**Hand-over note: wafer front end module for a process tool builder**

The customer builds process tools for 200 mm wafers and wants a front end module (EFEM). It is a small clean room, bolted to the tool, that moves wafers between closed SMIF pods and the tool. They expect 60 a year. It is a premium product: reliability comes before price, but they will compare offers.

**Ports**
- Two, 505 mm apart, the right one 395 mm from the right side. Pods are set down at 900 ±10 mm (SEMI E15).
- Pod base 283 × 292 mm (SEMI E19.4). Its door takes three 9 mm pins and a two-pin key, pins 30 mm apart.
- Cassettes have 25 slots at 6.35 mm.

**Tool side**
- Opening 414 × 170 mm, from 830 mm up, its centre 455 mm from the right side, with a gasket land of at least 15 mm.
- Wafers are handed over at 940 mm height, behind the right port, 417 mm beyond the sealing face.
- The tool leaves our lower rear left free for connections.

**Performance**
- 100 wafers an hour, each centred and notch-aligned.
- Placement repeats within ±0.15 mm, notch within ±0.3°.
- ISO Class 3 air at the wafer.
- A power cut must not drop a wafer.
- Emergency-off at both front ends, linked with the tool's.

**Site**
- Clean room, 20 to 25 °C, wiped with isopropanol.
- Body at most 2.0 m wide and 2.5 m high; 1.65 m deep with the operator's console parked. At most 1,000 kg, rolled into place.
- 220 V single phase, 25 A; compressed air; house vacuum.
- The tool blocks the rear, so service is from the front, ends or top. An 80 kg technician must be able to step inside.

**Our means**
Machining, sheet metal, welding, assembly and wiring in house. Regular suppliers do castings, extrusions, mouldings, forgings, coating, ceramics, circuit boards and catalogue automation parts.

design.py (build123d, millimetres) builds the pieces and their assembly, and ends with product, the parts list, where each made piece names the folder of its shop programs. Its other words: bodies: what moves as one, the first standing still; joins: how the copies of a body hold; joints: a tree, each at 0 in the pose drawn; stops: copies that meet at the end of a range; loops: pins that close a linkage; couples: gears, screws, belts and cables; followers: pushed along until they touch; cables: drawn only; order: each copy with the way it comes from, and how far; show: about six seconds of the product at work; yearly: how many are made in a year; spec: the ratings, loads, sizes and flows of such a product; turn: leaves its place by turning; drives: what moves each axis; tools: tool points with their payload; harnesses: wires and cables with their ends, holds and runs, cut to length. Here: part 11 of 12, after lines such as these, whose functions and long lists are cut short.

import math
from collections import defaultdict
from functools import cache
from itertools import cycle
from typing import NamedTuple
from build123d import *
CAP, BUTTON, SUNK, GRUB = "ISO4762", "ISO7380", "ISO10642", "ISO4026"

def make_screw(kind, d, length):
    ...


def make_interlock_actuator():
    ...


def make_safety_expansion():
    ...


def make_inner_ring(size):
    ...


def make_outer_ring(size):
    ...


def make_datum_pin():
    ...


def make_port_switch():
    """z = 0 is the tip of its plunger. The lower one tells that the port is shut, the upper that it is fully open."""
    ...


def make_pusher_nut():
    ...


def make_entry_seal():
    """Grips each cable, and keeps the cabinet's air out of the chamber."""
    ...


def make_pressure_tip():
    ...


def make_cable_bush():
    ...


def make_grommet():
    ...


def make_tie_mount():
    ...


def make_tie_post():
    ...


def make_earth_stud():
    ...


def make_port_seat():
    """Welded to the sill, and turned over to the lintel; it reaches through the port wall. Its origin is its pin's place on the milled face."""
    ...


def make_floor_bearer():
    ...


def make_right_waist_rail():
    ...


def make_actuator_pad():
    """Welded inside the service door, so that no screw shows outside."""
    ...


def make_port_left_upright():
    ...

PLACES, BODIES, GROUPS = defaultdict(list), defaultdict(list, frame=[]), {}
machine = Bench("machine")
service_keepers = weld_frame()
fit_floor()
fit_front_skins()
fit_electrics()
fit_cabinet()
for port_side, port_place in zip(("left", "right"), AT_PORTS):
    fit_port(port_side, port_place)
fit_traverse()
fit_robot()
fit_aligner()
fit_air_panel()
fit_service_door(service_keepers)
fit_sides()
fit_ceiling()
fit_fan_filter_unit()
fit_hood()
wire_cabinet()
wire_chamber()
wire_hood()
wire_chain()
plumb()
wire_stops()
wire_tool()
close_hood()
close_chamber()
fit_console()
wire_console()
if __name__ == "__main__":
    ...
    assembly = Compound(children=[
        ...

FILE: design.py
        *[at * make_entry_seal() for at in PLACES["Entry seal"]],  # Entry seal
        *[at * make_grommet() for at in PLACES["Grommet"]],  # Grommet
        *[at * make_cable_bush() for at in PLACES["Cable bush"]],  # Cable bush
        *[at * make_pressure_tip() for at in PLACES["Pressure tip"]],  # Pressure tip
        *[at * make_tie_mount() for at in PLACES["Tie mount"]],  # Tie mount
        *[at * make_tie_post() for at in PLACES["Tie post"]],  # Tie post
        *[at * make_earth_stud() for at in PLACES["Earth stud"]],  # Earth stud
        *[at * make_inner_ring("708") for at in PLACES["Inner ring 708"]],  # Inner ring 708
        *[at * make_outer_ring("708") for at in PLACES["Outer ring 708"]],  # Outer ring 708
        *[at * make_inner_ring("7001") for at in PLACES["Inner ring 7001"]],  # Inner ring 7001
        *[at * make_outer_ring("7001") for at in PLACES["Outer ring 7001"]],  # Outer ring 7001
        *[at * make_inner_ring("6000") for at in PLACES["Inner ring 6000"]],  # Inner ring 6000
        *[at * make_outer_ring("6000") for at in PLACES["Outer ring 6000"]],  # Outer ring 6000
        *[at * make_inner_ring("6802") for at in PLACES["Inner ring 6802"]],  # Inner ring 6802
        *[at * make_outer_ring("6802") for at in PLACES["Outer ring 6802"]],  # Outer ring 6802
        *[at * make_screw(BUTTON, 3, 6) for at in PLACES["Button screw M3x6"]],  # Button screw M3x6
        *[at * make_screw(BUTTON, 3, 8) for at in PLACES["Button screw M3x8"]],  # Button screw M3x8
        *[at * make_screw(BUTTON, 3, 16) for at in PLACES["Button screw M3x16"]],  # Button screw M3x16
        *[at * make_screw(BUTTON, 4, 6) for at in PLACES["Button screw M4x6"]],  # Button screw M4x6
        *[at * make_screw(BUTTON, 4, 8) for at in PLACES["Button screw M4x8"]],  # Button screw M4x8
        *[at * make_screw(BUTTON, 4, 10) for at in PLACES["Button screw M4x10"]],  # Button screw M4x10
        *[at * make_screw(BUTTON, 5, 8) for at in PLACES["Button screw M5x8"]],  # Button screw M5x8
        *[at * make_screw(BUTTON, 6, 12) for at in PLACES["Button screw M6x12"]],  # Button screw M6x12
        *[at * make_screw(BUTTON, 6, 16) for at in PLACES["Button screw M6x16"]],  # Button screw M6x16
        *[at * make_screw(CAP, 3, 8) for at in PLACES["Cap screw M3x8"]],  # Cap screw M3x8
        *[at * make_screw(CAP, 3, 10) for at in PLACES["Cap screw M3x10"]],  # Cap screw M3x10
        *[at * make_screw(CAP, 3, 12) for at in PLACES["Cap screw M3x12"]],  # Cap screw M3x12
        *[at * make_screw(CAP, 3, 16) for at in PLACES["Cap screw M3x16"]],  # Cap screw M3x16
        *[at * make_screw(CAP, 3, 20) for at in PLACES["Cap screw M3x20"]],  # Cap screw M3x20
        *[at * make_screw(CAP, 4, 10) for at in PLACES["Cap screw M4x10"]],  # Cap screw M4x10
        *[at * make_screw(CAP, 4, 12) for at in PLACES["Cap screw M4x12"]],  # Cap screw M4x12
        *[at * make_screw(CAP, 4, 16) for at in PLACES["Cap screw M4x16"]],  # Cap screw M4x16
        *[at * make_screw(CAP, 4, 20) for at in PLACES["Cap screw M4x20"]],  # Cap screw M4x20
        *[at * make_screw(CAP, 4, 25) for at in PLACES["Cap screw M4x25"]],  # Cap screw M4x25
        *[at * make_screw(CAP, 4, 30) for at in PLACES["Cap screw M4x30"]],  # Cap screw M4x30
        *[at * make_screw(CAP, 5, 10) for at in PLACES["Cap screw M5x10"]],  # Cap screw M5x10
        *[at * make_screw(CAP, 5, 12) for at in PLACES["Cap screw M5x12"]],  # Cap screw M5x12
        *[at * make_screw(CAP, 5, 16) for at in PLACES["Cap screw M5x16"]],  # Cap screw M5x16
        *[at * make_screw(CAP, 5, 20) for at in PLACES["Cap screw M5x20"]],  # Cap screw M5x20
        *[at * make_screw(CAP, 5, 25) for at in PLACES["Cap screw M5x25"]],  # Cap screw M5x25
        *[at * make_screw(CAP, 5, 30) for at in PLACES["Cap screw M5x30"]],  # Cap screw M5x30
        *[at * make_screw(CAP, 5, 50) for at in PLACES["Cap screw M5x50"]],  # Cap screw M5x50
        *[at * make_screw(CAP, 3, 30) for at in PLACES["Cap screw M3x30"]],  # Cap screw M3x30
        *[at * make_screw(CAP, 5, 60) for at in PLACES["Cap screw M5x60"]],  # Cap screw M5x60
        *[at * make_screw(CAP, 6, 12) for at in PLACES["Cap screw M6x12"]],  # Cap screw M6x12
        *[at * make_screw(CAP, 6, 20) for at in PLACES["Cap screw M6x20"]],  # Cap screw M6x20
        *[at * make_screw(CAP, 6, 25) for at in PLACES["Cap screw M6x25"]],  # Cap screw M6x25
        *[at * make_screw(CAP, 6, 30) for at in PLACES["Cap screw M6x30"]],  # Cap screw M6x30
        *[at * make_screw(CAP, 8, 25) for at in PLACES["Cap screw M8x25"]],  # Cap screw M8x25
        *[at * make_screw(CAP, 8, 30) for at in PLACES["Cap screw M8x30"]],  # Cap screw M8x30
        *[at * make_screw(CAP, 8, 55) for at in PLACES["Cap screw M8x55"]],  # Cap screw M8x55
        *[at * make_screw(CAP, 10, 40) for at in PLACES["Cap screw M10x40"]],  # Cap screw M10x40
        *[at * make_screw(GRUB, 3, 4) for at in PLACES["Set screw M3x4"]],  # Set screw M3x4
        *[at * make_screw(GRUB, 3, 6) for at in PLACES["Set screw M3x6"]],  # Set screw M3x6
        *[at * make_screw(GRUB, 4, 8) for at in PLACES["Set screw M4x8"]],  # Set screw M4x8
        *[at * make_screw(SUNK, 3, 8) for at in PLACES["Countersunk screw M3x8"]],  # Countersunk screw M3x8
        *[at * make_screw(SUNK, 3, 10) for at in PLACES["Countersunk screw M3x10"]],  # Countersunk screw M3x10
        *[at * make_screw(SUNK, 3, 12) for at in PLACES["Countersunk screw M3x12"]],  # Countersunk screw M3x12
        *[at * make_screw(SUNK, 4, 10) for at in PLACES["Countersunk screw M4x10"]],  # Countersunk screw M4x10
        *[at * make_screw(SUNK, 4, 12) for at in PLACES["Countersunk screw M4x12"]],  # Countersunk screw M4x12
        *[at * make_port_seat() for at in PLACES["Port seat"]],  # Port seat
        *[at * make_floor_bearer() for at in PLACES["Floor bearer"]],  # Floor bearer
        *[at * make_right_waist_rail() for at in PLACES["Right waist rail"]],  # Right waist rail
        *[at * make_actuator_pad() for at in PLACES["Actuator pad"]],  # Actuator pad
        *[at * make_port_left_upright() for at in PLACES["Port left upright"]],  # Port left upright
        *[at * make_interlock_actuator() for at in PLACES["Interlock actuator"]],  # Interlock actuator
        *[at * make_port_switch() for at in PLACES["Port switch"]],  # Port switch
        *[at * make_datum_pin() for at in PLACES["Datum pin"]],  # Datum pin
        *[at * make_pusher_nut() for at in PLACES["Pusher nut"]],  # Pusher nut
        *[at * make_safety_expansion() for at in PLACES["Safety expansion"]],  # Safety expansion
    ])

product = {
    "name": "Two-port wafer front end module for 200 mm SMIF pods",
    "yearly": 60,
